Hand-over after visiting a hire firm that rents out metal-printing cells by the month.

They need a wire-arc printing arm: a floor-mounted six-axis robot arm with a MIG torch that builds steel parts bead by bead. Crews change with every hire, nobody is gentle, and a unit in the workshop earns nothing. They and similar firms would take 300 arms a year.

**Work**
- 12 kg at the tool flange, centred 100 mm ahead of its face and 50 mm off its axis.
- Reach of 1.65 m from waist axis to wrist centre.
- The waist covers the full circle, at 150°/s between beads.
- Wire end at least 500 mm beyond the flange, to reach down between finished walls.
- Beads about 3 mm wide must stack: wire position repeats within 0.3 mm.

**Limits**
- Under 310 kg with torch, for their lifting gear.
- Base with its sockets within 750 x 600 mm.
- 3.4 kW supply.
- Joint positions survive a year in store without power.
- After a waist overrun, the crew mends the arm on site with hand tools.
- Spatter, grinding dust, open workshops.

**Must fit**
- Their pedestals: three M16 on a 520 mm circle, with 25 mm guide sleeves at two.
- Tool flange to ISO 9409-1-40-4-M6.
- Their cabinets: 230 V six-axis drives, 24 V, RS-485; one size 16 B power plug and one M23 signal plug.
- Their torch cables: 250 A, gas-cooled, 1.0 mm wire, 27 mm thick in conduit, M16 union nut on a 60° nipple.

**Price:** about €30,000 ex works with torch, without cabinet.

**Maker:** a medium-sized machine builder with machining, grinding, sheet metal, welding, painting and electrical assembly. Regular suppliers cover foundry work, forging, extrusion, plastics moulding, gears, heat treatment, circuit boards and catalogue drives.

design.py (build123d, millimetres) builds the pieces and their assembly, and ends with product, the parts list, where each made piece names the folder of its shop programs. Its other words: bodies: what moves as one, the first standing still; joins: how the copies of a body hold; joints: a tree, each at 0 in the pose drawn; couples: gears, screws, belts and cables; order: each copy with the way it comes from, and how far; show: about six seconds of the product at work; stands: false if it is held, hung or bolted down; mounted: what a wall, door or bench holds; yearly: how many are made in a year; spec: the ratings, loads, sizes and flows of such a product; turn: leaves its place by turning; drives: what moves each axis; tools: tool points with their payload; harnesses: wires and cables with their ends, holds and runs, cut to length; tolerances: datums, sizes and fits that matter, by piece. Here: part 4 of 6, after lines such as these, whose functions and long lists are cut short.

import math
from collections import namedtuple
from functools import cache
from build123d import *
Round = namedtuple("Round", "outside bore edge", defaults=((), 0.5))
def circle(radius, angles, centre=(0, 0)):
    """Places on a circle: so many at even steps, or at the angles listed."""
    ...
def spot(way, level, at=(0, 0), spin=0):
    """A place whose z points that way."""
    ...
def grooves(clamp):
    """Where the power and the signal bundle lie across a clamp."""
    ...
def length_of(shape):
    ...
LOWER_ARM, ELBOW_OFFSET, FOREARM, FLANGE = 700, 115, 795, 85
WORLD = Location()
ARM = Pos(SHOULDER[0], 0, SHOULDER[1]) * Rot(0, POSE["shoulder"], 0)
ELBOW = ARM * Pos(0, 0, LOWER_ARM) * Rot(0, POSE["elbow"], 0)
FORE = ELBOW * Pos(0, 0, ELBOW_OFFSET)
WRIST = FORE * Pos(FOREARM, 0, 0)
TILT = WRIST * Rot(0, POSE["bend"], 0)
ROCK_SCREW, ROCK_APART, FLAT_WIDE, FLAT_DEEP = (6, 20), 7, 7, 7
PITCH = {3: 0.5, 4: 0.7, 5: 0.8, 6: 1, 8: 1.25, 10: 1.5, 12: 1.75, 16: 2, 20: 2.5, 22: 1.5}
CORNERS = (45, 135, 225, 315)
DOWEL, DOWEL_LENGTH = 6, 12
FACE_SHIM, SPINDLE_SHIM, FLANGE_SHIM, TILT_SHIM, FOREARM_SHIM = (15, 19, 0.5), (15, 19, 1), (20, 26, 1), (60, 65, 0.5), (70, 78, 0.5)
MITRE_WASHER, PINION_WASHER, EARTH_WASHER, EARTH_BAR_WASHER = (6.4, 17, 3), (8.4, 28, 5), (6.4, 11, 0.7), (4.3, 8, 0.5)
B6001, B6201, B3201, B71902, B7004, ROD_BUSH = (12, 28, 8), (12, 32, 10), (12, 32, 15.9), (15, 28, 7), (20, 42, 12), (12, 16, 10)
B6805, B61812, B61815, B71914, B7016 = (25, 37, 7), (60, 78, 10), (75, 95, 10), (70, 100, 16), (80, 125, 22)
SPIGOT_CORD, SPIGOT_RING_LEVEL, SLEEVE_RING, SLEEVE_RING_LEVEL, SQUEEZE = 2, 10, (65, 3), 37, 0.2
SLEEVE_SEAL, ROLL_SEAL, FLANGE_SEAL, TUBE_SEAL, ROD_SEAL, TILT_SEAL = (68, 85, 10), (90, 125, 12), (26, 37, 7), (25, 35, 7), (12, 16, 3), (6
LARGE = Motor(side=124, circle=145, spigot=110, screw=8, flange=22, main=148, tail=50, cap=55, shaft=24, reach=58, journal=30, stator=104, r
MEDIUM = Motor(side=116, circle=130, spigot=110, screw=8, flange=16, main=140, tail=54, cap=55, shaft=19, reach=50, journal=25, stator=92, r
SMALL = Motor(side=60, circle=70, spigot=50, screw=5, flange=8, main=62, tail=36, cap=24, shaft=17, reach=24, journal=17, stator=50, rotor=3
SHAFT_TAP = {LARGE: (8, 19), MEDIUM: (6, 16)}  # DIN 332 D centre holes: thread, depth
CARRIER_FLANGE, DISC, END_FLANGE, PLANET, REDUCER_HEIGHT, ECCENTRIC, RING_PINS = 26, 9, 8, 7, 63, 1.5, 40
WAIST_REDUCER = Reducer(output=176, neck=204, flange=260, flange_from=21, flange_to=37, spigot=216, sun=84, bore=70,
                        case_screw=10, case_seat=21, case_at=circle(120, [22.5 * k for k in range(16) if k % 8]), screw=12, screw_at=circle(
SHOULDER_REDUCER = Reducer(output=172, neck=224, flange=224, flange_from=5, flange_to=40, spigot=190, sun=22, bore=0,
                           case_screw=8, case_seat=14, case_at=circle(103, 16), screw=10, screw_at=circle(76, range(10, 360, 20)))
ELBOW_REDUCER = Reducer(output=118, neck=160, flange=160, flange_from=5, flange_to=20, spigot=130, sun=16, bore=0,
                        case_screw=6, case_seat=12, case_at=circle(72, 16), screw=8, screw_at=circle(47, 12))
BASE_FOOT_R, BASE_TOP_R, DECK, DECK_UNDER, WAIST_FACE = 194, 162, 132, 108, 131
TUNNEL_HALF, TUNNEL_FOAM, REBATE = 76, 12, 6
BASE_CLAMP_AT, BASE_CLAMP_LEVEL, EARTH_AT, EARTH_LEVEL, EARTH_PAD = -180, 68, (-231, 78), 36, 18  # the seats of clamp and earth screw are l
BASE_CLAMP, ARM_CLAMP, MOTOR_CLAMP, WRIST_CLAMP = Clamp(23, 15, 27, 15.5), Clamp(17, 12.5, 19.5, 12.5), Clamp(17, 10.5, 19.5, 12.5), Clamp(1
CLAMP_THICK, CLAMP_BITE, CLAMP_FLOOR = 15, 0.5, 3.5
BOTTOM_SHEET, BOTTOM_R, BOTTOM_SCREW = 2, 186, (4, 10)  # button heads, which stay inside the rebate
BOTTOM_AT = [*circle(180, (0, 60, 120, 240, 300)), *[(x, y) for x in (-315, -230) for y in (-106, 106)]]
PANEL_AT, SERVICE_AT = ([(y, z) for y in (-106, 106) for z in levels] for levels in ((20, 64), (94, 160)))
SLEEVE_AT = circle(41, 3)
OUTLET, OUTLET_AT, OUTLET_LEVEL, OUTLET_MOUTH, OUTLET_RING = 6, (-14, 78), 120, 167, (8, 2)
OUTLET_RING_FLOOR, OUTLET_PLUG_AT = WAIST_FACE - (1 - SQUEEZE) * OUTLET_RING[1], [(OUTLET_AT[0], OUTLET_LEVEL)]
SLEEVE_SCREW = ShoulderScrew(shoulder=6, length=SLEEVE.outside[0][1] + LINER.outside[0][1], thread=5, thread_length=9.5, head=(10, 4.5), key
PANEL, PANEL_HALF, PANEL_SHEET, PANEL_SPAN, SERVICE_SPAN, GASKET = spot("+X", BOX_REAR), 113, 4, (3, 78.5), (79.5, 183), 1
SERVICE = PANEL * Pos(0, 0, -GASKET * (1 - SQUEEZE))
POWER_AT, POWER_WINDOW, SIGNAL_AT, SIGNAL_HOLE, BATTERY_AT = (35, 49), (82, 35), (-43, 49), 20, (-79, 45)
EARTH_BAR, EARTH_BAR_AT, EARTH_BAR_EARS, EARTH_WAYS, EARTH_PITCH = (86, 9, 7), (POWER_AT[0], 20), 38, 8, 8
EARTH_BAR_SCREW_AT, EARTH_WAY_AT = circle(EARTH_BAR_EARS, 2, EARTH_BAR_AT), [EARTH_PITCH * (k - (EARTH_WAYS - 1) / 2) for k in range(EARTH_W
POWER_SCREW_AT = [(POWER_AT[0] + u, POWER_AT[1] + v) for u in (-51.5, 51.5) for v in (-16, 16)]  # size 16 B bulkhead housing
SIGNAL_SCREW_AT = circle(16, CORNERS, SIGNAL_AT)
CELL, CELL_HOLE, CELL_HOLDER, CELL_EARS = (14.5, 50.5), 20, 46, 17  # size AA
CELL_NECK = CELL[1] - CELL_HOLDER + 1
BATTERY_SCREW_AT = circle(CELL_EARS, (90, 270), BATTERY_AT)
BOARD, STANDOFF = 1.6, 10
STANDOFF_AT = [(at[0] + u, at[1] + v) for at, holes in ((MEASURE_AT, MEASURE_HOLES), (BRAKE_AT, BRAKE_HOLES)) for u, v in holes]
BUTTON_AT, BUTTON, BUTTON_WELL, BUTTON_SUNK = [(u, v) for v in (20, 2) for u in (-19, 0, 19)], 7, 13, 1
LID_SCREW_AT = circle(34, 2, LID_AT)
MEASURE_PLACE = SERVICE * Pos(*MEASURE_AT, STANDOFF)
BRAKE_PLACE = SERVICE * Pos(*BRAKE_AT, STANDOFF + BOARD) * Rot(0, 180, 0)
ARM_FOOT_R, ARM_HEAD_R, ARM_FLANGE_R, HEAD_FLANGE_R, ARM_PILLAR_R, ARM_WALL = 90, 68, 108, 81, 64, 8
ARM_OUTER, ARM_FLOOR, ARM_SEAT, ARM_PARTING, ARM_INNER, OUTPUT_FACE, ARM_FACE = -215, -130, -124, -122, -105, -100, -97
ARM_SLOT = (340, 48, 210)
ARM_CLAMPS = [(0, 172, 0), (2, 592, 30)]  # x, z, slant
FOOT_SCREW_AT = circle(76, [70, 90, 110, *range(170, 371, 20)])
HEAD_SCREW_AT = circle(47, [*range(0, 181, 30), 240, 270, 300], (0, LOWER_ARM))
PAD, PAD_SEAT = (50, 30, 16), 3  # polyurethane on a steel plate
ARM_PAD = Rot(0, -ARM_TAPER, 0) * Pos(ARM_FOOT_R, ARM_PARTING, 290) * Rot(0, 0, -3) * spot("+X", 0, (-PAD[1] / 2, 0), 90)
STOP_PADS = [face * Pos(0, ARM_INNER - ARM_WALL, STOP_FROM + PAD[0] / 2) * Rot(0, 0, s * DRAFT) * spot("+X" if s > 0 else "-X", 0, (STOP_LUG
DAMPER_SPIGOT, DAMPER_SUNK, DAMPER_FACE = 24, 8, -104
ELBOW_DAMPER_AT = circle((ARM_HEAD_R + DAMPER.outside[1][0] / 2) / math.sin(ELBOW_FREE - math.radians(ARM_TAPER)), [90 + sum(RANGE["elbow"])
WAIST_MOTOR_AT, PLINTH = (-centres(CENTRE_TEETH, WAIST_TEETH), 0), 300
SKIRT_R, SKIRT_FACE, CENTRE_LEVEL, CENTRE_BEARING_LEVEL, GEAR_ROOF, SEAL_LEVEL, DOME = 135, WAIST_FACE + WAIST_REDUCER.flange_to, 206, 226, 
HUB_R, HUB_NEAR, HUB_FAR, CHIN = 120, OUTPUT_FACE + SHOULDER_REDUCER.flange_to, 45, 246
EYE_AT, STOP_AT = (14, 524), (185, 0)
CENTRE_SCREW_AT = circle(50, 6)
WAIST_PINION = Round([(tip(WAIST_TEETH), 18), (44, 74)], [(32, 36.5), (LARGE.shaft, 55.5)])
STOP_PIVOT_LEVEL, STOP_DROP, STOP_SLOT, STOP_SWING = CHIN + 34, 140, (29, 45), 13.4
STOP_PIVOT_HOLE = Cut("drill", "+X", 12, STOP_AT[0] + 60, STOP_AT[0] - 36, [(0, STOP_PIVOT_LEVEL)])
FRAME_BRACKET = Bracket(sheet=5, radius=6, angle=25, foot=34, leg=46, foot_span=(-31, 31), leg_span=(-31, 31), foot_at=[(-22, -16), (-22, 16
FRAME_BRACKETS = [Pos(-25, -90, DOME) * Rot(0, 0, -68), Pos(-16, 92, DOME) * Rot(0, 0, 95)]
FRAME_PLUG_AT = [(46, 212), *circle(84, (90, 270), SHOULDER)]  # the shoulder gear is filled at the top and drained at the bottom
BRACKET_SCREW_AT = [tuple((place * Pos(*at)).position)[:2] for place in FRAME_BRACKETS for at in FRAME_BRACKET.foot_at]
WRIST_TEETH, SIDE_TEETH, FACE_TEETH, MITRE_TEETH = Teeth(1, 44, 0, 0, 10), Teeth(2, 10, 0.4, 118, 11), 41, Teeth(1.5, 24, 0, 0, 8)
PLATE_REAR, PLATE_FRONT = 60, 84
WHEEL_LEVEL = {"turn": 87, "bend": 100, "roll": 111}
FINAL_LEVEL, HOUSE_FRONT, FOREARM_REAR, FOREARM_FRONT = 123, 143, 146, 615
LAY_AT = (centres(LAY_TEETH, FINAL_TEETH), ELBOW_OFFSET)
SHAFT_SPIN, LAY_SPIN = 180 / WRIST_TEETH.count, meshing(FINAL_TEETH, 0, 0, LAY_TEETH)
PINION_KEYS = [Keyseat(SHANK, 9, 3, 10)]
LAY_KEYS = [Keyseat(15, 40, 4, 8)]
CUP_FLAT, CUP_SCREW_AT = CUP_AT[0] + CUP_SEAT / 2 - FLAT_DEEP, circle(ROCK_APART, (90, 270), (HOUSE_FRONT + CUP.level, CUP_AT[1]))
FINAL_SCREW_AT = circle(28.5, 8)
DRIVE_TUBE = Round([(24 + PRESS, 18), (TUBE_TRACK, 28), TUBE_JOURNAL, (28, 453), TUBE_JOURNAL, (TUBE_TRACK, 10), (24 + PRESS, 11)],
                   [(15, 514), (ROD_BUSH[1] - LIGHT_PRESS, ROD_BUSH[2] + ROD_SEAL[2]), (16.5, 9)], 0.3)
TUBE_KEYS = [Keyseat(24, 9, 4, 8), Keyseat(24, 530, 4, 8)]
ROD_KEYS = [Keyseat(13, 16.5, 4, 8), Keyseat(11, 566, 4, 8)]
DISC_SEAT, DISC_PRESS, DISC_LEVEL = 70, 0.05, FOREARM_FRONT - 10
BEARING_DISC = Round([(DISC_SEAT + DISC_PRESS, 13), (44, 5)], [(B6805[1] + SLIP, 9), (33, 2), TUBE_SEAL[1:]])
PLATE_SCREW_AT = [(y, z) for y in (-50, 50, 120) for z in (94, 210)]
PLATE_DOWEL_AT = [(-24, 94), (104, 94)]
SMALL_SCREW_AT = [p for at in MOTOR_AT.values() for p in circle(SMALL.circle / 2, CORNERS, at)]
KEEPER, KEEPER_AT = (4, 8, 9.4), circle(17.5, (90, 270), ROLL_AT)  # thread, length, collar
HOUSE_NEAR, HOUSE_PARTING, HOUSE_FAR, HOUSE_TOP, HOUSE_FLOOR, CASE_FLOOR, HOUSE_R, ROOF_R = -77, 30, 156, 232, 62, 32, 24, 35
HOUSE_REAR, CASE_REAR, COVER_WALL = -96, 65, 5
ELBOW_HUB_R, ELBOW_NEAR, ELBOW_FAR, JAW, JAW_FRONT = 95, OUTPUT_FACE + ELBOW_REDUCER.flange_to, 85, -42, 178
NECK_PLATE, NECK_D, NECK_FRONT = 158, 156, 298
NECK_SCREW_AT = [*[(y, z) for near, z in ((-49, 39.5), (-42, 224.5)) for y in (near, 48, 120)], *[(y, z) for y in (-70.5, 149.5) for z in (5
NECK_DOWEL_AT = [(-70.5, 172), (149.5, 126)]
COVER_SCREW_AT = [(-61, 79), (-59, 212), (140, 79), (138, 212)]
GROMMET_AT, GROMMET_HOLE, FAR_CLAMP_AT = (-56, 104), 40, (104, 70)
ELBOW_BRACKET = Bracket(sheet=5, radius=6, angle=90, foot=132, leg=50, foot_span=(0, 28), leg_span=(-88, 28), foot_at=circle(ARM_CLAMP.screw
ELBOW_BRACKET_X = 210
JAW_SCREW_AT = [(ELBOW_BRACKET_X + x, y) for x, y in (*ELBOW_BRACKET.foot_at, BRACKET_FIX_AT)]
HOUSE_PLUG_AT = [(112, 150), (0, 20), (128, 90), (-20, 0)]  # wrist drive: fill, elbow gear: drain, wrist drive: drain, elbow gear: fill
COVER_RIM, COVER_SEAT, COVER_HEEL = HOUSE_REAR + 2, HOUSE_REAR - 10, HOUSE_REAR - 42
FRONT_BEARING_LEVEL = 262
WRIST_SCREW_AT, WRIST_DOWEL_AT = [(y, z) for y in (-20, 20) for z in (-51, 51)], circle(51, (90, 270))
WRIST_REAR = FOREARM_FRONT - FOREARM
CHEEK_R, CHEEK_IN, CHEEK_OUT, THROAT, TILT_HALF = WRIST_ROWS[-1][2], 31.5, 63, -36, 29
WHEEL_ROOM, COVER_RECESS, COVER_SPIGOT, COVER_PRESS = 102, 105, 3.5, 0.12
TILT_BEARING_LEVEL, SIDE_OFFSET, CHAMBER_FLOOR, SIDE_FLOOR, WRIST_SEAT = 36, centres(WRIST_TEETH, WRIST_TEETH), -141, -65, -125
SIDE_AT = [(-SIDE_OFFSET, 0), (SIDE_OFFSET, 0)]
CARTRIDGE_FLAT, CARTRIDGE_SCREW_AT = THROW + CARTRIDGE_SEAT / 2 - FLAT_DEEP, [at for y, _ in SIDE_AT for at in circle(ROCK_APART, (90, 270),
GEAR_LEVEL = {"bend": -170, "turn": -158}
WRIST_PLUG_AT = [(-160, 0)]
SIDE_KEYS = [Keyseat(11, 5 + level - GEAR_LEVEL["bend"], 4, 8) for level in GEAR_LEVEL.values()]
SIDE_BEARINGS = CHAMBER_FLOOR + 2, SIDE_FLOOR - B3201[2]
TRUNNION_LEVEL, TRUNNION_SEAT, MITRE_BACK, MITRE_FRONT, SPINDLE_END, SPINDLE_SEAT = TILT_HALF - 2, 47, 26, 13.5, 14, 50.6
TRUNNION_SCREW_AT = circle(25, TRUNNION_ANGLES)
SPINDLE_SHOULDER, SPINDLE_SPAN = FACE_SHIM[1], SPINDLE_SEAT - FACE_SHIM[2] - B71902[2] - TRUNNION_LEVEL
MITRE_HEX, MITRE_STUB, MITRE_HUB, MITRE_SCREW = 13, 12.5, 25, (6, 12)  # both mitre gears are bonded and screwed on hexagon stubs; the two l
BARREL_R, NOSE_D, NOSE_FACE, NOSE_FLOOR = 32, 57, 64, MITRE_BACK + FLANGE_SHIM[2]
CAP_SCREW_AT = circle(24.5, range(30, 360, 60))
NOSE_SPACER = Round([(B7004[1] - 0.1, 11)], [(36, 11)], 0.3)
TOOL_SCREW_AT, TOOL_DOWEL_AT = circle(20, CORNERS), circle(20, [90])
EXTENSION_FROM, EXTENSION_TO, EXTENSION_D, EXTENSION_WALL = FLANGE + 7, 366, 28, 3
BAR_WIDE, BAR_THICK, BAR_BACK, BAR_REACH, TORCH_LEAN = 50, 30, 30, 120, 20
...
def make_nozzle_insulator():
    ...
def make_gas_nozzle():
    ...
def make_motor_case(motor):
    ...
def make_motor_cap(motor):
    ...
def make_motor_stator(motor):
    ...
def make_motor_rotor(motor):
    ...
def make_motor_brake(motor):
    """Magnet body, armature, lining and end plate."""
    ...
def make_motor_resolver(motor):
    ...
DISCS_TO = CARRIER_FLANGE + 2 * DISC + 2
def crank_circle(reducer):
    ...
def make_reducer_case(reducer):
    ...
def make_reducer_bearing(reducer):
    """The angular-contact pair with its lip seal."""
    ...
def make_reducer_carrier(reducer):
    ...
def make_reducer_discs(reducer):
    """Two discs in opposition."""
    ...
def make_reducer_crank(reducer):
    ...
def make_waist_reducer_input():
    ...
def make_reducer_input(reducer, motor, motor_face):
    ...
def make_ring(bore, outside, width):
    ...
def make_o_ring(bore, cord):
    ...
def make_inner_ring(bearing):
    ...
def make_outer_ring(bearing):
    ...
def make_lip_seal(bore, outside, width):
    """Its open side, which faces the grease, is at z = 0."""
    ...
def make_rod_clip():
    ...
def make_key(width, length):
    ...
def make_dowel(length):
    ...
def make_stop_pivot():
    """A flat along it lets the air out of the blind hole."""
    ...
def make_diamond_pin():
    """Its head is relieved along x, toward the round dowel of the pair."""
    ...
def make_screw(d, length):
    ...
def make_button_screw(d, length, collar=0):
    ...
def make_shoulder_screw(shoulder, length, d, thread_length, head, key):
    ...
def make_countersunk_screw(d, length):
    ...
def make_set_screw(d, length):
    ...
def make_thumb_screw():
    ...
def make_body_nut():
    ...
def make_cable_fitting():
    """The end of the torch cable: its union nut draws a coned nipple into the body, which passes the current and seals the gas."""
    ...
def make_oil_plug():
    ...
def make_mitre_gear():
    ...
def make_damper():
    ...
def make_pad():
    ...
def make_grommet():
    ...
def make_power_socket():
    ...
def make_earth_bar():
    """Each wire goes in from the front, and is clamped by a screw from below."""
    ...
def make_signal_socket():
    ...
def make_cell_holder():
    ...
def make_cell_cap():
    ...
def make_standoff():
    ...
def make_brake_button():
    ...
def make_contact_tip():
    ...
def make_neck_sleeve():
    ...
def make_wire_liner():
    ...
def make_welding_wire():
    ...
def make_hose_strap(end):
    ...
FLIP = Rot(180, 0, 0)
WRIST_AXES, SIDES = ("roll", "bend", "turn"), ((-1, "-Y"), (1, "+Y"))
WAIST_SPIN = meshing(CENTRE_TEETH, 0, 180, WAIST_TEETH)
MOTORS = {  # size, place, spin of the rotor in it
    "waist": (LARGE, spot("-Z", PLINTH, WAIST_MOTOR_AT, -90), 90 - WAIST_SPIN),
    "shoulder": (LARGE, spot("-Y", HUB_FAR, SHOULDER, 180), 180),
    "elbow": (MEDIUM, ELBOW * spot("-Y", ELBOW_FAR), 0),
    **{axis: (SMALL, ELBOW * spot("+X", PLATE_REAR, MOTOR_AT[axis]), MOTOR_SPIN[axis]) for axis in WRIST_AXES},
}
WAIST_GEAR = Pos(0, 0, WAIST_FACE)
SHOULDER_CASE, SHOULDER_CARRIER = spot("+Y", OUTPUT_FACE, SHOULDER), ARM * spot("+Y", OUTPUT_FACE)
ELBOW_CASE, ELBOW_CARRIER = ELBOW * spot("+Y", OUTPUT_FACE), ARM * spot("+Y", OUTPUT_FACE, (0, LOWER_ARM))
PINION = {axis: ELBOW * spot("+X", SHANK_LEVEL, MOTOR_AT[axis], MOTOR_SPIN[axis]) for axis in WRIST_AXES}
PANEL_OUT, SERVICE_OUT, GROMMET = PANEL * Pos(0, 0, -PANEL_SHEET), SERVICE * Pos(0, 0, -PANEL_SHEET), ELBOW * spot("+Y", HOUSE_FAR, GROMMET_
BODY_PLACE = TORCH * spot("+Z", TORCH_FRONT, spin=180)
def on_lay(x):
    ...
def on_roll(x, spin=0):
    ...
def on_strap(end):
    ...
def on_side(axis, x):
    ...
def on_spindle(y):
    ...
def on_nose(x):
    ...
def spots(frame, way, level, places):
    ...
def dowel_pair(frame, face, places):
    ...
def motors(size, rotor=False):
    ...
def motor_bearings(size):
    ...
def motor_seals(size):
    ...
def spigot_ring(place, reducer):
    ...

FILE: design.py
def cranks(place, reducer):
    crank = make_reducer_crank(reducer)
    return [place * Pos(*at, CARRIER_FLANGE) * crank for at in circle(crank_circle(reducer), 3)]


LAY, ROD, TUBE = on_lay(PLATE_FRONT - 8), on_roll(PLATE_FRONT - 8, SHAFT_SPIN), on_roll(WHEEL_LEVEL["bend"], SHAFT_SPIN)
SIDE_SHAFTS = [on_side(axis, GEAR_LEVEL["bend"]) for axis in GEAR_LEVEL]

CLAMPS = {  # kind, body, seat (x along the cables), screw length
    "base": (BASE_CLAMP, "base", spot("-Z", BASE_CLAMP_LEVEL, (BASE_CLAMP_AT, 0)), 40),
    "frame far": (MOTOR_CLAMP, "frame", FRAME_BRACKETS[1] * leg_seat(FRAME_BRACKET), 30),
    "frame near": (ARM_CLAMP, "frame", FRAME_BRACKETS[0] * leg_seat(FRAME_BRACKET), 30),
    **{name: (ARM_CLAMP, "lower arm", ARM * spot("-Y", ARM_OUTER, (x, z), -90 - slant), 35) for name, (x, z, slant) in zip(("arm low", "arm high"), ARM_CLAMPS)},
    "arm slot": (ARM_CLAMP, "lower arm", ARM * spot("-Y", ARM_INNER - ARM_WALL, (0, ARM_SLOT[0]), -90), 30),
    "elbow front": (ARM_CLAMP, "elbow", ELBOW * Pos(ELBOW_BRACKET_X, 0, JAW - ELBOW_BRACKET.sheet) * leg_seat(ELBOW_BRACKET), 30),
    "elbow under": (ARM_CLAMP, "elbow", ELBOW * spot("-Z", JAW - ELBOW_BRACKET.sheet, (JAW_SCREW_AT[0][0] + ARM_CLAMP.screws, JAW_SCREW_AT[0][1]), -90), 40),
    "elbow far": (WRIST_CLAMP, "elbow", ELBOW * spot("+Y", HOUSE_FAR + 4, FAR_CLAMP_AT, -90), 35),
}
CLAMP_PIECE = {BASE_CLAMP: "Base clamp half", MOTOR_CLAMP: "Motor clamp half", ARM_CLAMP: "Arm clamp half", WRIST_CLAMP: "Elbow clamp half"}


def clamp_halves(kind):
    lower = [seat * spot("+X", -CLAMP_THICK / 2, (0, clamp.height)) for clamp, _, seat, _ in CLAMPS.values() if clamp is kind]
    return [place * turned for place in lower for turned in (WORLD, Pos(0, 0, CLAMP_THICK) * FLIP)]


def clamp_screws(length):
    return 5, length, [seat * Pos(0, s * clamp.screws, 2 * clamp.height) for clamp, _, seat, n in CLAMPS.values() if n == length for s in (-1, 1)]


CLAMP_SCREW = {30: "Clamp screw short", 35: "Clamp screw medium", 40: "Clamp screw long"}
MITRE_FACES = [TILT * spot(way, MITRE_FRONT) for way in ("-Y", "-X")]
ROCK_SCREWS = [*spots(ELBOW, "+Y", CUP_FLAT + ROCK_SCREW[1], CUP_SCREW_AT), *spots(WRIST, "+Z", CARTRIDGE_FLAT + ROCK_SCREW[1], CARTRIDGE_SCREW_AT)]
EARTH_SEAT, EARTH_TAG = spot("-Z", EARTH_LEVEL, EARTH_AT), 1  # the ring terminal lies on the bare iron, under the toothed washer
PINION_SEAT = spot("-Z", CENTRE_LEVEL - 1 + WAIST_PINION.bore[0][1], WAIST_MOTOR_AT)
SCREWS = {  # ISO 4762: thread, length, places
    "Waist carrier screw": (12, 40, spots(WORLD, "-Z", DECK_UNDER + 2, WAIST_REDUCER.screw_at)),
    "Waist case screw": (10, 35, spots(WAIST_GEAR, "-Z", WAIST_REDUCER.case_seat, WAIST_REDUCER.case_at)),
    "Centre wheel screw": (6, 16, spots(WORLD, "+Z", CENTRE_LEVEL + 8, CENTRE_SCREW_AT)),
    "Panel screw": (5, 12, spots(PANEL_OUT, "-Z", 0, PANEL_AT)),
    "Service cover screw": (5, 12, spots(SERVICE_OUT, "-Z", 0, SERVICE_AT)),
    "Power socket screw": (4, 10, spots(PANEL_OUT, "-Z", -5, POWER_SCREW_AT)),
    "Signal socket screw": (3, 8, spots(PANEL_OUT, "-Z", -3, SIGNAL_SCREW_AT)),
    "Battery screw": (3, 8, spots(PANEL_OUT, "-Z", -3, BATTERY_SCREW_AT)),
    "Board screw": (3, 8, spots(SERVICE, "+Z", STANDOFF + BOARD, STANDOFF_AT)),
    "Earth screw": (6, 12, [EARTH_SEAT * Pos(0, 0, EARTH_TAG + EARTH_WASHER[2])]),
    "Earth bar screw": (4, 12, spots(PANEL, "+Z", EARTH_BAR[2] + EARTH_BAR_WASHER[2], EARTH_BAR_SCREW_AT)),
    "Waist motor screw": (8, 35, spots(MOTORS["waist"][1], "-Z", -LARGE.flange, circle(LARGE.circle / 2, CORNERS))),
    "Thread-locked pinion screw": (8, 20, [PINION_SEAT * Pos(0, 0, PINION_WASHER[2])]),
    "Thread-locked shoulder input screw": (8, 55, [SHOULDER_CASE * spot("-Z", DISCS_TO)]),
    "Thread-locked elbow input screw": (6, 100, [ELBOW_CASE * spot("-Z", DISCS_TO)]),
    "Shoulder motor screw": (8, 35, spots(MOTORS["shoulder"][1], "-Z", -LARGE.flange, circle(LARGE.circle / 2, CORNERS))),
    "Shoulder case screw": (8, 40, spots(SHOULDER_CASE, "-Z", SHOULDER_REDUCER.case_seat, SHOULDER_REDUCER.case_at)),
    "Shoulder carrier screw": (10, 45, spots(ARM, "-Y", ARM_SEAT, FOOT_SCREW_AT)),
    "Thread-locked bracket screw": (5, 12, spots(WORLD, "+Z", DOME + FRAME_BRACKET.sheet, BRACKET_SCREW_AT)),
    "Damper screw": (12, 40, spots(ELBOW, "-Y", DAMPER_FACE - 16, ELBOW_DAMPER_AT)),

    "Pad screw": (6, 12, [ARM * pad * Pos(0, 0, PAD_SEAT) for pad in (*STOP_PADS, ARM_PAD)]),
    "Elbow carrier screw": (8, 40, spots(ARM, "-Y", ARM_SEAT, HEAD_SCREW_AT)),
    "Elbow case screw": (6, 20, spots(ELBOW_CASE, "-Z", ELBOW_REDUCER.case_seat, ELBOW_REDUCER.case_at)),
    "Elbow motor screw": (8, 30, spots(MOTORS["elbow"][1], "-Z", -MEDIUM.flange, circle(MEDIUM.circle / 2, CORNERS))),
    "Wrist motor screw": (5, 16, spots(ELBOW, "-X", PLATE_REAR - SMALL.flange, SMALL_SCREW_AT)),
    "Plate screw": (5, 35, spots(ELBOW, "+X", PLATE_FRONT, PLATE_SCREW_AT)),
    "Neck screw": (6, 25, spots(ELBOW, "+X", NECK_PLATE - 3, NECK_SCREW_AT)),
    "Rear cover screw": (5, 20, spots(ELBOW, "-X", COVER_SEAT, COVER_SCREW_AT)),
    "Final gear screw": (5, 30, spots(FORE, "-X", FINAL_LEVEL + 5.5, FINAL_SCREW_AT)),
    "Wrist screw": (8, 70, spots(WRIST, "+X", WRIST_SEAT, WRIST_SCREW_AT)),
    "Face wheel screw": (5, 25, spots(TILT, "-Y", -TRUNNION_SEAT, TRUNNION_SCREW_AT)),
    "Trunnion screw": (5, 25, spots(TILT, "+Y", TRUNNION_SEAT, TRUNNION_SCREW_AT)),
    "Nose cap screw": (3, 12, spots(TILT, "+X", NOSE_FACE + 6.5, CAP_SCREW_AT)),
    "Tool screw": (6, 25, spots(TILT, "+X", EXTENSION_FROM + 9, TOOL_SCREW_AT)),
    "Extension screw": (6, 30, spots(TILT, "-X", EXTENSION_TO - 9, TOOL_SCREW_AT)),
    "Torch clamp screw": (6, 50, spots(BAR * BAR_END, "+Z", 2 * TORCH_CLAMP, BAR_END_TAP.at)),
    "Clamp screw short": clamp_screws(30),
    "Clamp screw medium": clamp_screws(35),
    "Clamp screw long": clamp_screws(40),
    "Clamp fixing screw": (3, 8, [seat * Pos(0, grooves(clamp)["signal"], CLAMP_FLOOR) for clamp, _, seat, _ in CLAMPS.values()]),
}
BEARINGS = {  # size, name, grams, then for each: place, the shaft in it, the housing round it
    "Centre bearing": (B61815, "thin ball bearing 61815", 150, [(Pos(0, 0, CENTRE_BEARING_LEVEL), "Waist reducer input-1", "Turning frame-1")]),
    "Forearm rear bearing": (B71914, "angular contact ball bearing 71914", 340, [(on_roll(FOREARM_REAR + FOREARM_SHIM[2]), "Forearm-1", "Neck-1")]),
    "Forearm front bearing": (B7016, "angular contact ball bearing 7016", 850, [(on_roll(FRONT_BEARING_LEVEL), "Forearm-1", "Neck-1")]),
    "Tube bearing": (B6805, "sealed thin ball bearing 61805-2RS", 22, [(on_roll(x), "Drive tube-1", seat) for x, seat in ((FOREARM_REAR + 1, "Final gear-1"), (DISC_LEVEL + 2, "Bearing disc-1"))]),
    "Rod bearing": (B6001, "BEARING 6001", 22, [(ROD, "Drive rod-1", "Motor plate-1")]),
    "Intermediate bearing": (B6001, "BEARING 6001", 22, [(LAY, "Intermediate shaft-1", "Motor plate-1"), (on_lay(HOUSE_FRONT), "Intermediate shaft-1", "Eccentric cup-1")]),
    **{name: (size, unit, grams, [(on_side(axis, x), f"Pinion shaft-{k}", f"Pinion cartridge-{k}") for k, axis in enumerate(GEAR_LEVEL, 1)]) for x, (name, size, unit, grams) in
       zip(SIDE_BEARINGS, (("Pinion bearing", B6201, "BEARING 6201", 37), ("Pinion head bearing", B3201, "double-row angular contact ball bearing 3201", 58)))},
    "Tilt bearing": (B61812, "thin ball bearing 61812", 105, [(TILT * spot(way, s * TILT_BEARING_LEVEL), shaft, "Wrist fork-1") for (s, way), shaft in zip(SIDES, ("Bend face wheel-1", "Trunnion-1"))]),
    "Spindle bearing": (B71902, "angular contact ball bearing 71902, matched for preload", 15, [(on_spindle(TRUNNION_LEVEL + y), "Turn face wheel-1", "Trunnion-1") for y in (0, SPINDLE_SPAN)]),
    "Flange bearing": (B7004, "angular contact ball bearing 7004, matched for preload", 68, [(on_nose(NOSE_FLOOR + x), "Tool flange-1", "Tilt housing-1") for x in (0, B7004[2] + length_of(NOSE_SPACER))]),
}
GEAR_KEYS = [(LAY, LAY_KEYS[0]), (TUBE, TUBE_KEYS[0]), (TUBE, TUBE_KEYS[1]), (ROD, ROD_KEYS[0]), (ROD, ROD_KEYS[1]), *zip(SIDE_SHAFTS, SIDE_KEYS)]
DOWEL_PAIRS = [dowel_pair(ELBOW, PLATE_REAR, PLATE_DOWEL_AT), dowel_pair(ELBOW, HOUSE_FRONT, NECK_DOWEL_AT), dowel_pair(WRIST, WRIST_REAR, WRIST_DOWEL_AT)]
OIL_PLUGS = [spot("-Y", -116, FRAME_PLUG_AT[0]), spot("+Y", HUB_FAR, FRAME_PLUG_AT[1]), ELBOW * spot("+Y", HOUSE_FAR, HOUSE_PLUG_AT[0]), ELBOW * spot("-Z", 1 - ELBOW_HUB_R, HOUSE_PLUG_AT[1]),
             WRIST * spot("-Z", -44, WRIST_PLUG_AT[0]), TILT * spot("-X", -30), spot("+Y", HUB_FAR, FRAME_PLUG_AT[2]), spot("+Y", OUTLET_MOUTH - 4, *OUTLET_PLUG_AT),
             ELBOW * spot("-Z", CASE_FLOOR + 2, HOUSE_PLUG_AT[2]), ELBOW * spot("-X", 2 - ELBOW_HUB_R, HOUSE_PLUG_AT[3])]


def screws(name):
    d, length, places = SCREWS[name]
    return [place * make_screw(d, length) for place in places]


def rings(name, ring):
    size, _, _, seats = BEARINGS[name]
    return [place * ring(size) for place, _, _ in seats]


if __name__ == "__main__":
    assembly = Compound(children=[
        WORLD * make_base(),  # Base-1
        Pos(0, 0, REBATE - BOTTOM_SHEET) * make_bottom_plate(),  # Bottom plate-1
        Pos(0, 0, DECK_UNDER - 4) * make_cable_sleeve(),  # Cable sleeve-1
        Pos(0, 0, DECK_UNDER - 8) * make_sleeve_liner(),  # Sleeve liner-1
        spot("+X", BASE_CLAMP_AT - TUNNEL_FOAM / 2) * make_tunnel_seal(),  # Tunnel seal-1
        PANEL * make_connector_panel(),  # Connector panel-1
        PANEL_OUT * Pos(*POWER_AT) * make_power_socket(),  # Power socket-1
        PANEL * Pos(*EARTH_BAR_AT) * make_earth_bar(),  # Earth bar-1
        *[PANEL * Pos(*at, EARTH_BAR[2]) * make_ring(*EARTH_BAR_WASHER) for at in EARTH_BAR_SCREW_AT],  # Earth bar washer
        EARTH_SEAT * Pos(0, 0, EARTH_TAG) * make_ring(*EARTH_WASHER),  # Earth washer-1
        PANEL_OUT * Pos(*SIGNAL_AT) * make_signal_socket(),  # Signal socket-1
        PANEL_OUT * Pos(*BATTERY_AT) * make_cell_holder(),  # Cell holder-1
        PANEL_OUT * spot("-Z", -3, BATTERY_AT) * make_cell_cap(),  # Cell cap-1
        PANEL_OUT * spot("-Z", CELL_HOLDER - 4, BATTERY_AT) * turned_piece(Round([CELL])),  # Backup battery-1
        SERVICE * make_service_cover(),  # Service cover-1
        PANEL * Pos(0, 0, -GASKET) * make_service_gasket(),  # Service gasket-1
        SERVICE_OUT * Pos(0, 0, -BOTTOM_SHEET) * make_button_lid(),  # Button lid-1
        *[SERVICE_OUT * spot("-Z", -BOTTOM_SHEET, at) * make_thumb_screw() for at in LID_SCREW_AT],  # Thumb screw
        *[SERVICE * Pos(*at) * make_standoff() for at in STANDOFF_AT],  # Standoff
        MEASURE_PLACE * make_measurement_board(),  # Measurement board-1
        BRAKE_PLACE * make_brake_release_board(),  # Brake release board-1
        *[BRAKE_PLACE * Pos(*at, BOARD) * make_brake_button() for at in BUTTON_AT],  # Brake button
        WORLD * make_turning_frame(),  # Turning frame-1
        Pos(0, 0, SEAL_LEVEL) * make_lip_seal(*SLEEVE_SEAL),  # Sleeve seal-1
        Pos(*STOP_AT, STOP_PIVOT_LEVEL - STOP_DROP) * make_stop_pin(),  # Stop pin-1
        spot("+X", STOP_PIVOT_HOLE.floor, *STOP_PIVOT_HOLE.at) * make_stop_pivot(),  # Stop pivot-1
        Pos(0, 0, CENTRE_LEVEL) * make_centre_wheel(),  # Centre wheel-1
        spot("+Z", CENTRE_LEVEL - 1, WAIST_MOTOR_AT, WAIST_SPIN) * make_waist_pinion(),  # Waist pinion-1
        WAIST_GEAR * make_reducer_case(WAIST_REDUCER),  # Waist reducer case-1
        WAIST_GEAR * Pos(0, 0, 8) * make_reducer_bearing(WAIST_REDUCER),  # Waist reducer main bearing-1
        WAIST_GEAR * make_reducer_carrier(WAIST_REDUCER),  # Waist reducer carrier-1
        WAIST_GEAR * make_reducer_discs(WAIST_REDUCER),  # Waist reducer discs-1
        *cranks(WAIST_GEAR, WAIST_REDUCER),  # Waist reducer crank
        WAIST_GEAR * make_waist_reducer_input(),  # Waist reducer input-1
        SHOULDER_CASE * make_reducer_case(SHOULDER_REDUCER),  # Shoulder reducer case-1
        SHOULDER_CASE * Pos(0, 0, 8) * make_reducer_bearing(SHOULDER_REDUCER),  # Shoulder reducer main bearing-1
        SHOULDER_CARRIER * make_reducer_carrier(SHOULDER_REDUCER),  # Shoulder reducer carrier-1
        SHOULDER_CARRIER * make_reducer_discs(SHOULDER_REDUCER),  # Shoulder reducer discs-1
        *cranks(SHOULDER_CARRIER, SHOULDER_REDUCER),  # Shoulder reducer crank
        SHOULDER_CASE * make_reducer_input(SHOULDER_REDUCER, LARGE, HUB_FAR),  # Shoulder reducer input-1
        ELBOW_CASE * make_reducer_case(ELBOW_REDUCER),  # Elbow reducer case-1
        ELBOW_CASE * Pos(0, 0, 8) * make_reducer_bearing(ELBOW_REDUCER),  # Elbow reducer main bearing-1
        ELBOW_CARRIER * make_reducer_carrier(ELBOW_REDUCER),  # Elbow reducer carrier-1
        ELBOW_CARRIER * make_reducer_discs(ELBOW_REDUCER),  # Elbow reducer discs-1
        *cranks(ELBOW_CARRIER, ELBOW_REDUCER),  # Elbow reducer crank
        ELBOW_CASE * make_reducer_input(ELBOW_REDUCER, MEDIUM, ELBOW_FAR),  # Elbow reducer input-1
        Pos(0, 0, DECK_UNDER - 4 + SLEEVE_RING_LEVEL) * make_o_ring(*SLEEVE_RING),  # Sleeve O-ring-1
        Pos(*OUTLET_AT, (OUTLET_RING_FLOOR + WAIST_FACE) / 2) * make_o_ring(*OUTLET_RING),  # Outlet O-ring-1
        spigot_ring(WAIST_GEAR, WAIST_REDUCER),  # Waist O-ring-1
        spigot_ring(SHOULDER_CASE, SHOULDER_REDUCER),  # Shoulder O-ring-1
        spigot_ring(ELBOW_CASE, ELBOW_REDUCER),  # Elbow O-ring-1
        *[place * make_motor_case(LARGE) for place in motors(LARGE)],  # Large motor case
        *[place * make_motor_cap(LARGE) for place in motors(LARGE)],  # Large motor cap
        *[place * make_motor_stator(LARGE) for place in motors(LARGE)],  # Large motor stator
        *[place * make_motor_rotor(LARGE) for place in motors(LARGE, rotor=True)],  # Large motor rotor
        *[place * make_motor_brake(LARGE) for place in motors(LARGE)],  # Large motor brake
        *[place * make_motor_resolver(LARGE) for place in motors(LARGE)],  # Large motor resolver
        *motor_bearings(LARGE),  # Large motor bearing
        *motor_seals(LARGE),  # Large motor shaft seal
        *[place * make_motor_case(MEDIUM) for place in motors(MEDIUM)],  # Elbow motor case
        *[place * make_motor_cap(MEDIUM) for place in motors(MEDIUM)],  # Elbow motor cap
        *[place * make_motor_stator(MEDIUM) for place in motors(MEDIUM)],  # Elbow motor stator
        *[place * make_motor_rotor(MEDIUM) for place in motors(MEDIUM, rotor=True)],  # Elbow motor rotor
        *[place * make_motor_brake(MEDIUM) for place in motors(MEDIUM)],  # Elbow motor brake
        *[place * make_motor_resolver(MEDIUM) for place in motors(MEDIUM)],  # Elbow motor resolver
        *motor_bearings(MEDIUM),  # Elbow motor bearing
        *motor_seals(MEDIUM),  # Elbow motor shaft seal
        *[place * make_motor_case(SMALL) for place in motors(SMALL)],  # Wrist motor case
        *[place * make_motor_cap(SMALL) for place in motors(SMALL)],  # Wrist motor cap
        *[place * make_motor_stator(SMALL) for place in motors(SMALL)],  # Wrist motor stator
        *[place * make_motor_rotor(SMALL) for place in motors(SMALL, rotor=True)],  # Wrist motor rotor
        *[place * make_motor_brake(SMALL) for place in motors(SMALL)],  # Wrist motor brake
        *[place * make_motor_resolver(SMALL) for place in motors(SMALL)],  # Wrist motor resolver
        *motor_bearings(SMALL),  # Wrist motor bearing
        *motor_seals(SMALL),  # Wrist motor shaft seal
        ARM * make_lower_arm(),  # Lower arm-1
        *[ARM * place * make_pad() for place in STOP_PADS],  # Stop pad
        ARM * ARM_PAD * make_pad(),  # Arm pad-1
        ELBOW * spot("-Y", DAMPER_FACE + DAMPER_SUNK, ELBOW_DAMPER_AT[0]) * make_damper(),  # Damper-1
        ELBOW * make_elbow_housing(),  # Elbow housing-1
        ELBOW * make_rear_cover(),  # Rear cover-1
        ELBOW * spot("+X", HOUSE_REAR - 1) * make_cover_gasket(),  # Cover gasket-1
        GROMMET * make_grommet(),  # Cable grommet-1
        ELBOW * make_motor_plate(),  # Motor plate-1
        *[place * make_button_screw(*KEEPER) for place in spots(ELBOW, "+X", PLATE_FRONT, KEEPER_AT)],  # Thread-locked keeper screw
        ELBOW * make_neck(),  # Neck-1
        *[place * make_dowel(DOWEL_LENGTH) for place, _ in DOWEL_PAIRS],  # Housing dowel
        *[place * make_diamond_pin() for _, place in DOWEL_PAIRS],  # Diamond pin
        PINION["roll"] * make_roll_pinion(),  # Roll pinion-1
        PINION["bend"] * make_bend_pinion(),  # Bend pinion-1
        PINION["turn"] * make_turn_pinion(),  # Turn pinion-1
        *[place * key_place(PINION_KEYS[0]) * make_key(3, 10) for place in PINION.values()],  # Pinion key
        on_lay(WHEEL_LEVEL["roll"]) * make_roll_wheel(),  # Roll wheel-1
        TUBE * make_bend_wheel(),  # Bend wheel-1
        on_roll(WHEEL_LEVEL["turn"], SHAFT_SPIN) * make_turn_wheel(),  # Turn wheel-1
        LAY * make_intermediate_shaft(),  # Intermediate shaft-1
        ELBOW * spot("+X", HOUSE_FRONT, LAY_AT) * make_eccentric_cup(),  # Eccentric cup-1
        *[place * make_set_screw(*ROCK_SCREW) for place in ROCK_SCREWS],  # Mesh setting screw
        on_roll(FINAL_LEVEL) * make_final_gear(),  # Final gear-1
        on_roll(FOREARM_REAR) * make_ring(*FOREARM_SHIM),  # Forearm shim-1
        on_roll(FOREARM_REAR) * make_forearm(),  # Forearm-1
        on_roll(FRONT_BEARING_LEVEL + B7016[2]) * make_seal_ring(),  # Seal ring-1
        on_roll(NECK_FRONT - ROLL_SEAL[2]) * make_lip_seal(*ROLL_SEAL),  # Forearm seal-1
        TUBE * make_drive_tube(),  # Drive tube-1
        TUBE * Pos(0, 0, DRIVE_TUBE.bore[0][1]) * make_ring(*ROD_BUSH),  # Rod bush-1
        TUBE * spot("-Z", DRIVE_TUBE.bore[0][1] + DRIVE_TUBE.bore[1][1]) * make_lip_seal(*ROD_SEAL),  # Rod seal-1
        *[place * make_lip_seal(*TUBE_SEAL) for place in (on_roll(FINAL_LEVEL), on_roll(DISC_LEVEL + length_of(BEARING_DISC)) * FLIP)],  # Tube seal
        ROD * make_drive_rod(),  # Drive rod-1
        on_roll(FOREARM + GEAR_LEVEL["turn"] + WRIST_TEETH.width) * make_rod_clip(),  # Rod clip-1
        on_roll(DISC_LEVEL) * make_bearing_disc(),  # Bearing disc-1
        on_roll(FOREARM + GEAR_LEVEL["bend"], SHAFT_SPIN) * make_tube_gear(),  # Tube gear-1
        *[on_side(axis, x) * make_wrist_gear() for axis, x in GEAR_LEVEL.items()],  # Wrist gear
        on_roll(FOREARM + GEAR_LEVEL["turn"], SHAFT_SPIN) * make_wrist_gear(),  # Wrist gear-3
        *[shaft * key_place(seat) * make_key(4, 8) for shaft, seat in GEAR_KEYS],  # Gear key
        WRIST * make_wrist_fork(),  # Wrist fork-1
        *[WRIST * spot(way, s * (CHEEK_OUT - COVER_SPIGOT)) * make_wrist_cover() for s, way in SIDES],  # Wrist cover
        *[place * make_pinion_shaft() for place in SIDE_SHAFTS],  # Pinion shaft
        *[WRIST * spot("+X", CHAMBER_FLOOR, at) * make_pinion_cartridge() for at in SIDE_AT],  # Pinion cartridge
        *[on_side(axis, SIDE_BEARINGS[0] + B6201[2]) * make_long_spacer() for axis in GEAR_LEVEL],  # Long spacer
        on_side("bend", GEAR_LEVEL["bend"] + 10) * make_bend_spacer(),  # Bend spacer-1
        on_side("turn", GEAR_LEVEL["turn"] + 10) * make_turn_spacer(),  # Turn spacer-1
        *[WRIST * spot(way, s * TILT_BEARING_LEVEL) * FLIP * make_lip_seal(*TILT_SEAL) for s, way in SIDES],  # Tilt seal
        *[place * make_ring(*MITRE_WASHER) for place in MITRE_FACES],  # Mitre washer
        TILT * make_tilt_housing(),  # Tilt housing-1
        TILT * spot("-Y", -TRUNNION_LEVEL) * make_bend_face_wheel(),  # Bend face wheel-1
        TILT * spot("+Y", TRUNNION_LEVEL) * make_trunnion(),  # Trunnion-1
        on_spindle(SPINDLE_END) * make_turn_face_wheel(),  # Turn face wheel-1
        on_spindle(SPINDLE_SEAT - FACE_SHIM[2]) * make_ring(*FACE_SHIM),  # Face wheel shim-1
        on_spindle(MITRE_BACK) * make_ring(*SPINDLE_SHIM),  # Mitre shim-1
        on_nose(MITRE_BACK) * make_ring(*FLANGE_SHIM),  # Flange shim-1
        *[place * make_mitre_gear() for place in (on_spindle(0), on_nose(0))],  # Mitre gear
        on_nose(NOSE_FLOOR + B7004[2]) * make_nose_spacer(),  # Nose spacer-1
        on_nose(NOSE_FLOOR + B7004[2]) * make_flange_spacer(),  # Flange spacer-1
        on_spindle(TRUNNION_LEVEL + B71902[2]) * make_spindle_spacer(),  # Spindle spacer-1
        *[TILT * spot(way, s * (TILT_BEARING_LEVEL + B61812[2])) * make_ring(*TILT_SHIM) for s, way in SIDES],  # Tilt shim
        on_nose(NOSE_FACE - 2) * make_nose_cap(),  # Nose cap-1
        on_nose(NOSE_FACE + 3) * make_lip_seal(*FLANGE_SEAL),  # Flange seal-1
        on_nose(SPINDLE_END) * make_tool_flange(),  # Tool flange-1
        *[place * make_oil_plug() for place in OIL_PLUGS],  # Oil plug
        *rings("Centre bearing", make_inner_ring),  # Centre bearing inner ring
        *rings("Centre bearing", make_outer_ring),  # Centre bearing outer ring
        *rings("Forearm rear bearing", make_inner_ring),  # Forearm rear bearing inner ring
        *rings("Forearm rear bearing", make_outer_ring),  # Forearm rear bearing outer ring
        *rings("Forearm front bearing", make_inner_ring),  # Forearm front bearing inner ring
        *rings("Forearm front bearing", make_outer_ring),  # Forearm front bearing outer ring
        *rings("Tube bearing", make_inner_ring),  # Tube bearing inner ring
        *rings("Tube bearing", make_outer_ring),  # Tube bearing outer ring
        *rings("Rod bearing", make_inner_ring),  # Rod bearing inner ring
        *rings("Rod bearing", make_outer_ring),  # Rod bearing outer ring
        *rings("Intermediate bearing", make_inner_ring),  # Intermediate bearing inner ring
        *rings("Intermediate bearing", make_outer_ring),  # Intermediate bearing outer ring
        *rings("Pinion bearing", make_inner_ring),  # Pinion bearing inner ring
        *rings("Pinion bearing", make_outer_ring),  # Pinion bearing outer ring
        *rings("Pinion head bearing", make_inner_ring),  # Pinion head bearing inner ring
        *rings("Pinion head bearing", make_outer_ring),  # Pinion head bearing outer ring
        *rings("Tilt bearing", make_inner_ring),  # Tilt bearing inner ring
        *rings("Tilt bearing", make_outer_ring),  # Tilt bearing outer ring
        *rings("Spindle bearing", make_inner_ring),  # Spindle bearing inner ring
        *rings("Spindle bearing", make_outer_ring),  # Spindle bearing outer ring
        *rings("Flange bearing", make_inner_ring),  # Flange bearing inner ring
        *rings("Flange bearing", make_outer_ring),  # Flange bearing outer ring
        *[place * make_frame_bracket() for place in FRAME_BRACKETS],  # Frame bracket

        ELBOW * Pos(ELBOW_BRACKET_X, 0, JAW - ELBOW_BRACKET.sheet) * make_elbow_bracket(),  # Elbow bracket-1
        ELBOW * spot("-Z", JAW - ELBOW_BRACKET.sheet, JAW_SCREW_AT[2]) * make_countersunk_screw(5, 16),  # Elbow bracket screw-1
        *[place * make_base_clamp_half() for place in clamp_halves(BASE_CLAMP)],  # Base clamp half
        *[place * make_motor_clamp_half() for place in clamp_halves(MOTOR_CLAMP)],  # Motor clamp half
        *[place * make_arm_clamp_half() for place in clamp_halves(ARM_CLAMP)],  # Arm clamp half
        *[place * make_elbow_clamp_half() for place in clamp_halves(WRIST_CLAMP)],  # Elbow clamp half
        on_nose(FLANGE - 4) * make_adapter_disc(),  # Adapter disc-1
        TILT * spot("+X", FLANGE - 8, TOOL_DOWEL_AT[0]) * make_dowel(20),  # Tool dowel-1
        on_nose(EXTENSION_FROM - 2.5) * make_extension_end(),  # Extension end-1
        TILT * spot("-X", EXTENSION_TO + 2.5, spin=180) * make_extension_end(),  # Extension end-2
        on_nose(EXTENSION_FROM + 2) * make_extension_tube(),  # Extension tube-1
        TILT * spot("-X", BAR_FACE + 2.5, spin=180) * make_mount_disc(),  # Mount disc-1
        TILT * spot("+X", EXTENSION_TO - 6, TOOL_DOWEL_AT[0]) * make_dowel(24),  # Bracket dowel-1
        BAR * make_torch_bracket(),  # Torch bracket-1
        TORCH * spot("+Z", -BAR_THICK / 2, spin=-90) * make_torch_clamp(),  # Torch clamp-1
        TORCH * spot("+Z", TORCH_NOSE, spin=180) * make_torch_insulator(),  # Torch insulator-1
        TORCH * spot("+X", TORCH_GRIP / 2 - TORCH_PIN_IN) * turned_piece(Round([(TORCH_PIN, TORCH_PIN_LENGTH)], edge=0.4)),  # Torch pin-1
        BODY_PLACE * make_torch_body(),  # Torch body-1
        BODY_PLACE * key_place(BODY_KEYS[0]) * make_key(*BODY_KEYS[0][2:]),  # Torch key-1
        TORCH * Pos(0, 0, NUT_LEVEL) * make_body_nut(),  # Body nut-1
        TORCH * Pos(0, 0, FITTING_LEVEL) * make_cable_fitting(),  # Cable fitting-1
        TORCH * spot("-X", -TORCH_GRIP / 2 - 8, (0, HANDLE_LEVEL + HANDLE_TAP.at[0][1])) * make_set_screw(5, 8),  # Handle screw-1
        TORCH * Pos(0, 0, HANDLE_LEVEL) * make_torch_handle(),  # Torch handle-1
        TORCH * Pos(0, 0, HANDLE_LEVEL + length_of(TORCH_HANDLE) - TORCH_COLLAR.outside[0][1]) * make_torch_collar(),  # Torch collar-1
        NECK_START * make_torch_neck(),  # Torch neck-1
        NECK_START * make_neck_sleeve(),  # Neck sleeve-1
        HOLDER * Pos(0, 0, NOZZLE_SEAT - length_of(HOLDER_RING)) * make_insulating_ring(),  # Insulating ring-1
        HOLDER * make_tip_holder(),  # Tip holder-1
        HOLDER * Pos(0, 0, NOZZLE_SEAT) * make_nozzle_insulator(),  # Nozzle insulator-1
        HOLDER * Pos(0, 0, NOZZLE_SEAT + 3) * make_gas_nozzle(),  # Gas nozzle-1
        HOLDER * Pos(0, 0, TIP_LEVEL) * make_contact_tip(),  # Contact tip-1
        NECK_START * make_wire_liner(),  # Wire liner-1
        NECK_START * make_welding_wire(),  # Welding wire-1
        on_strap("rear") * make_hose_strap("rear"),  # Rear hose strap-1
        on_strap("front") * make_hose_strap("front"),  # Front hose strap-1
        PINION_SEAT * make_ring(*PINION_WASHER),  # Pinion washer-1
        *screws("Thread-locked pinion screw"),  # Thread-locked pinion screw
        *screws("Thread-locked shoulder input screw"),  # Thread-locked shoulder input screw
        *screws("Thread-locked elbow input screw"),  # Thread-locked elbow input screw
        *screws("Waist carrier screw"),  # Waist carrier screw
        *screws("Waist case screw"),  # Waist case screw
        *screws("Centre wheel screw"),  # Centre wheel screw
        *[place * make_shoulder_screw(*SLEEVE_SCREW) for place in spots(WORLD, "-Z", DECK_UNDER - 8, SLEEVE_AT)],  # Sleeve screw
        *[place * make_button_screw(*BOTTOM_SCREW) for place in spots(WORLD, "-Z", REBATE - BOTTOM_SHEET, BOTTOM_AT)],  # Bottom screw
        *screws("Panel screw"),  # Panel screw
        *screws("Service cover screw"),  # Service cover screw
        *screws("Power socket screw"),  # Power socket screw
        *screws("Signal socket screw"),  # Signal socket screw
        *screws("Battery screw"),  # Battery screw
        *screws("Board screw"),  # Board screw
        *screws("Earth screw"),  # Earth screw
        *screws("Earth bar screw"),  # Earth bar screw
        *screws("Waist motor screw"),  # Waist motor screw
        *screws("Shoulder motor screw"),  # Shoulder motor screw
        *screws("Shoulder case screw"),  # Shoulder case screw
        *screws("Shoulder carrier screw"),  # Shoulder carrier screw
        *screws("Thread-locked bracket screw"),  # Thread-locked bracket screw
        *screws("Damper screw"),  # Damper screw
        *screws("Pad screw"),  # Pad screw
        *screws("Elbow carrier screw"),  # Elbow carrier screw
        *screws("Elbow case screw"),  # Elbow case screw
        *screws("Elbow motor screw"),  # Elbow motor screw
        *screws("Wrist motor screw"),  # Wrist motor screw
        *screws("Plate screw"),  # Plate screw
        *screws("Neck screw"),  # Neck screw
        *screws("Rear cover screw"),  # Rear cover screw
        *screws("Final gear screw"),  # Final gear screw
        *screws("Wrist screw"),  # Wrist screw
        *screws("Face wheel screw"),  # Face wheel screw
        *screws("Trunnion screw"),  # Trunnion screw
        *screws("Nose cap screw"),  # Nose cap screw
        *[place * Pos(0, 0, MITRE_WASHER[2]) * make_button_screw(*MITRE_SCREW) for place in MITRE_FACES],  # Thread-locked mitre screw
        *screws("Tool screw"),  # Tool screw
        *screws("Extension screw"),  # Extension screw
        *screws("Torch clamp screw"),  # Torch clamp screw
        *screws("Clamp screw short"),  # Clamp screw short
        *screws("Clamp screw medium"),  # Clamp screw medium
        *screws("Clamp screw long"),  # Clamp screw long
        *screws("Clamp fixing screw"),  # Clamp fixing screw
    ])

# ---------------------------------------------------------------- pieces

IRON, CAST_ALLOY, ALLOY, GEAR_STEEL, SHAFT_STEEL, SHEET = "ductile iron", "aluminium A356", "aluminium 6061-T6", "case-hardening steel 16MnCr5", "alloy steel 42CrMo4", "steel DC01"
WHITE = "#e4e5e0 paint"
MADE = [  # material, finish, pieces
    (IRON, WHITE, ["Base", "Turning frame", "Lower arm", "Tilt housing"]),
    (CAST_ALLOY, WHITE, ["Elbow housing", "Rear cover", "Neck", "Forearm", "Wrist fork"]),
    (ALLOY, WHITE, ["Wrist cover", "Nose cap"]),
    (ALLOY, "aluminium", ["Motor plate", "Bearing disc", "Mount disc", "Torch bracket", "Torch clamp", *CLAMP_PIECE.values()]),
    (SHEET, WHITE, ["Bottom plate", "Button lid"]),
    ("structural steel S355", WHITE, ["Frame bracket", "Elbow bracket"]),
    ("mild steel S235", "zinc steel", ["Connector panel", "Service cover"]),
    (GEAR_STEEL, "steel", ["Centre wheel", "Waist pinion", "Roll pinion", "Bend pinion", "Turn pinion", "Roll wheel", "Bend wheel", "Turn wheel", "Intermediate shaft",
                           "Final gear", "Tube gear", "Wrist gear", "Pinion shaft", "Bend face wheel", "Turn face wheel", "Seal ring"]),
    (SHAFT_STEEL, "steel", ["Drive tube", "Drive rod", "Trunnion", "Tool flange", "Stop pin"]),
    ("steel C45", "steel", ["Cable sleeve", "Long spacer", "Bend spacer", "Turn spacer", "Nose spacer", "Flange spacer", "Spindle spacer", "Eccentric cup", "Pinion cartridge"]),
    ("mild steel S235", "#26282c paint", ["Extension end", "Extension tube"]),
    ("rubber NBR", "black rubber", ["Cover gasket", "Service gasket"]),
    ("foam", "black rubber", ["Tunnel seal"]),
    ("FR4", "green", ["Measurement board", "Brake release board"]),
    (ALLOY, "#26282c paint", ["Adapter disc"]),
    ("acetal (POM)", "#34507c plastic", ["Torch handle"]),
    ("acetal (POM)", "#a4a8ae plastic", ["Torch collar", "Sleeve liner"]),
    ("bakelite", "#a8683c plastic", ["Torch insulator", "Insulating ring"]),
    ("brass C360", "brass", ["Torch body", "Tip holder"]),
    ("copper", "copper", ["Torch neck"]),
]
PIECES = {name: {"folder": name.lower().replace(" ", "_"), "material": material, "finish": finish} for material, finish, names in MADE for name in names}


def where(place):
    return list(place.position)


def toward(frame, way):
    """A direction of that frame, in the product's."""
    return list(Plane(frame * spot(way, 0)).z_dir)


def thread(d, start, end, at=(0, 0), male=False, frame=WORLD, pitch=None):
    return {"male": male, "d": d, "pitch": pitch or PITCH[d], "from": where(frame * Pos(*at, start)), "to": where(frame * Pos(*at, end))}


def bought(name, material, finish, grams, **more):
    return {"bought": name, "material": material, "finish": finish, "grams": grams, **more}


PIECES["Base clamp half"]["finish"] = "tin"
PIECES["Torch body"]["threads"] = [thread(16, length_of(TORCH_BODY), length_of(TORCH_BODY) - TORCH_BODY.outside[2][1], male=True)]
PIECES["Torch neck"]["threads"] = [thread(TORCH_NECK, 0, -NECK_THREAD, male=True, frame=NECK_TIP, pitch=NECK_PITCH)]
PIECES["Tip holder"]["threads"] = [thread(TORCH_NECK, 0, TIP_HOLDER.bore[0][1], pitch=NECK_PITCH), thread(10, TIP_LEVEL, TIP_LEVEL - 11), thread(NOZZLE_THREAD, 27, NOZZLE_SEAT, male=True)]

MOTOR_UNITS = {LARGE: ("Large motor", "AC servo motor 230 V 2.5 kW with oil-tight shaft, resolver and spring brake 16 N m", 14500),
               MEDIUM: ("Elbow motor", "AC servo motor 230 V 1.2 kW with oil-tight shaft, resolver and spring brake 6 N m", 8800),
               SMALL: ("Wrist motor", "AC servo motor 230 V 400 W with oil-tight shaft, resolver and spring brake 1.5 N m", 1800)}
MOTOR_PARTS = {"case": ("aluminium", 0.22), "cap": ("aluminium", 0.06), "stator": ("copper", 0.29), "rotor": ("steel", 0.21), "bearing": ("steel", 0.01), "brake": ("steel", 0.18), "resolver": ("steel", 0.02),
               "shaft seal": ("rubber FKM", 0.001)}
for size, (prefix, unit, grams) in MOTOR_UNITS.items():
    for part, (material, share) in MOTOR_PARTS.items():
        PIECES[f"{prefix} {part}"] = bought(unit, material, material if material != "aluminium" else "black paint" if size is SMALL else WHITE, round(grams * share))
for size, (tap, depth) in SHAFT_TAP.items():
    PIECES[f"{MOTOR_UNITS[size][0]} rotor"]["threads"] = [thread(tap, size.reach, size.reach - depth)]

REDUCER_PARTS = ("case", "main bearing", "carrier", "discs", "crank", "input")
REDUCER_UNITS = {"Waist": (WAIST_REDUCER, "hollow cycloidal reducer 36.75:1, rated 980 N m", (6500, 320, 5300, 1900, 125, 1300)),  # grams of each part
                 "Shoulder": (SHOULDER_REDUCER, "two-stage cycloidal reducer 141:1, rated 1000 N m", (4400, 300, 5300, 2100, 300, 550)),
                 "Elbow": (ELBOW_REDUCER, "two-stage cycloidal reducer 126:1, rated 412 N m", (1500, 200, 2800, 950, 140, 450))}
for prefix, (reducer, unit, masses) in REDUCER_UNITS.items():
    for part, grams in zip(REDUCER_PARTS, masses):
        PIECES[f"{prefix} reducer {part}"] = bought(unit, "steel", WHITE if part == "case" else "steel", grams)
    PIECES[f"{prefix} reducer carrier"]["threads"] = [thread(reducer.screw, 0, CARRIER_FLANGE - 3, at) for at in reducer.screw_at]
PIECES["Waist reducer input"]["threads"] = [thread(6, CENTRE_LEVEL - WAIST_FACE, CENTRE_LEVEL - WAIST_FACE - 11, at) for at in CENTRE_SCREW_AT]

for name, (_, unit, grams, _) in BEARINGS.items():
    PIECES |= {f"{name} inner ring": bought(unit, "steel", "steel", round(0.35 * grams)), f"{name} outer ring": bought(unit, "steel", "steel", round(0.65 * grams))}
for name, size, grams in (("Sleeve seal", SLEEVE_SEAL, 35), ("Forearm seal", ROLL_SEAL, 90), ("Flange seal", FLANGE_SEAL, 7), ("Tube seal", TUBE_SEAL, 6)):
    PIECES[name] = bought("radial shaft seal DIN 3760 {}x{}x{}".format(*size), "rubber FKM", "#4a3428 rubber", grams)
for name, size, grams in (("Rod seal", ROD_SEAL, 0.5), ("Tilt seal", TILT_SEAL, 7)):
    PIECES[name] = bought("narrow radial shaft seal for grease {}x{}x{}".format(*size), "rubber FKM", "#4a3428 rubber", grams)
PIECES |= {name: {"bought": f"ISO4762 M{d}x{length}"} for name, (d, length, _) in SCREWS.items()}
for name in ("Waist case screw", "Shoulder case screw", "Shoulder carrier screw", "Elbow case screw", "Elbow carrier screw", "Waist motor screw", "Neck screw", "Rear cover screw"):
    PIECES[name]["finish"] = WHITE  # their heads are touched up once they are tight
NOZZLE_UNIT = "screw-on MIG gas nozzle 15.5 x 76 crimped on its insulator"
PIECES |= {
    "Power socket": bought("heavy-duty bulkhead socket size 16 B, 40 crimp contacts 16 A 500 V and a leading PE contact", "aluminium", "grey paint", 260),
    "Earth bar": bought(f"brass earth terminal bar, {EARTH_WAYS} screw ways to 6 mm2", "brass", "brass", 40),
    "Earth bar washer": bought("toothed lock washer DIN 6797 A 4.3", "spring steel", "zinc steel", 0.1),
    "Earth washer": bought("toothed lock washer DIN 6797 A 6.4", "spring steel", "zinc steel", 0.3),
    "Signal socket": bought("M23 flange socket, 6 contacts", "brass", "nickel", 45),
    "Backup battery": bought("lithium thionyl chloride primary cell ER14505, 3.6 V 2.6 Ah", "steel", "steel", 18),
    **{name: bought("sealed panel holder for one AA cell, flanged, with screw cap and leads", "PA6", "black plastic", grams, threads=[fine | {"pitch": 1}])
       for name, grams, fine in (("Cell holder", 11, thread(CELL_HOLE, -3, -2.5 - CELL_NECK, male=True)), ("Cell cap", 4, thread(CELL_HOLE, 0, CELL_NECK)))},
    "Thumb screw": bought("knurled thumb screw DIN 464 M4x6", "steel", "steel", 8, threads=[thread(4, 0, -6, male=True)]),
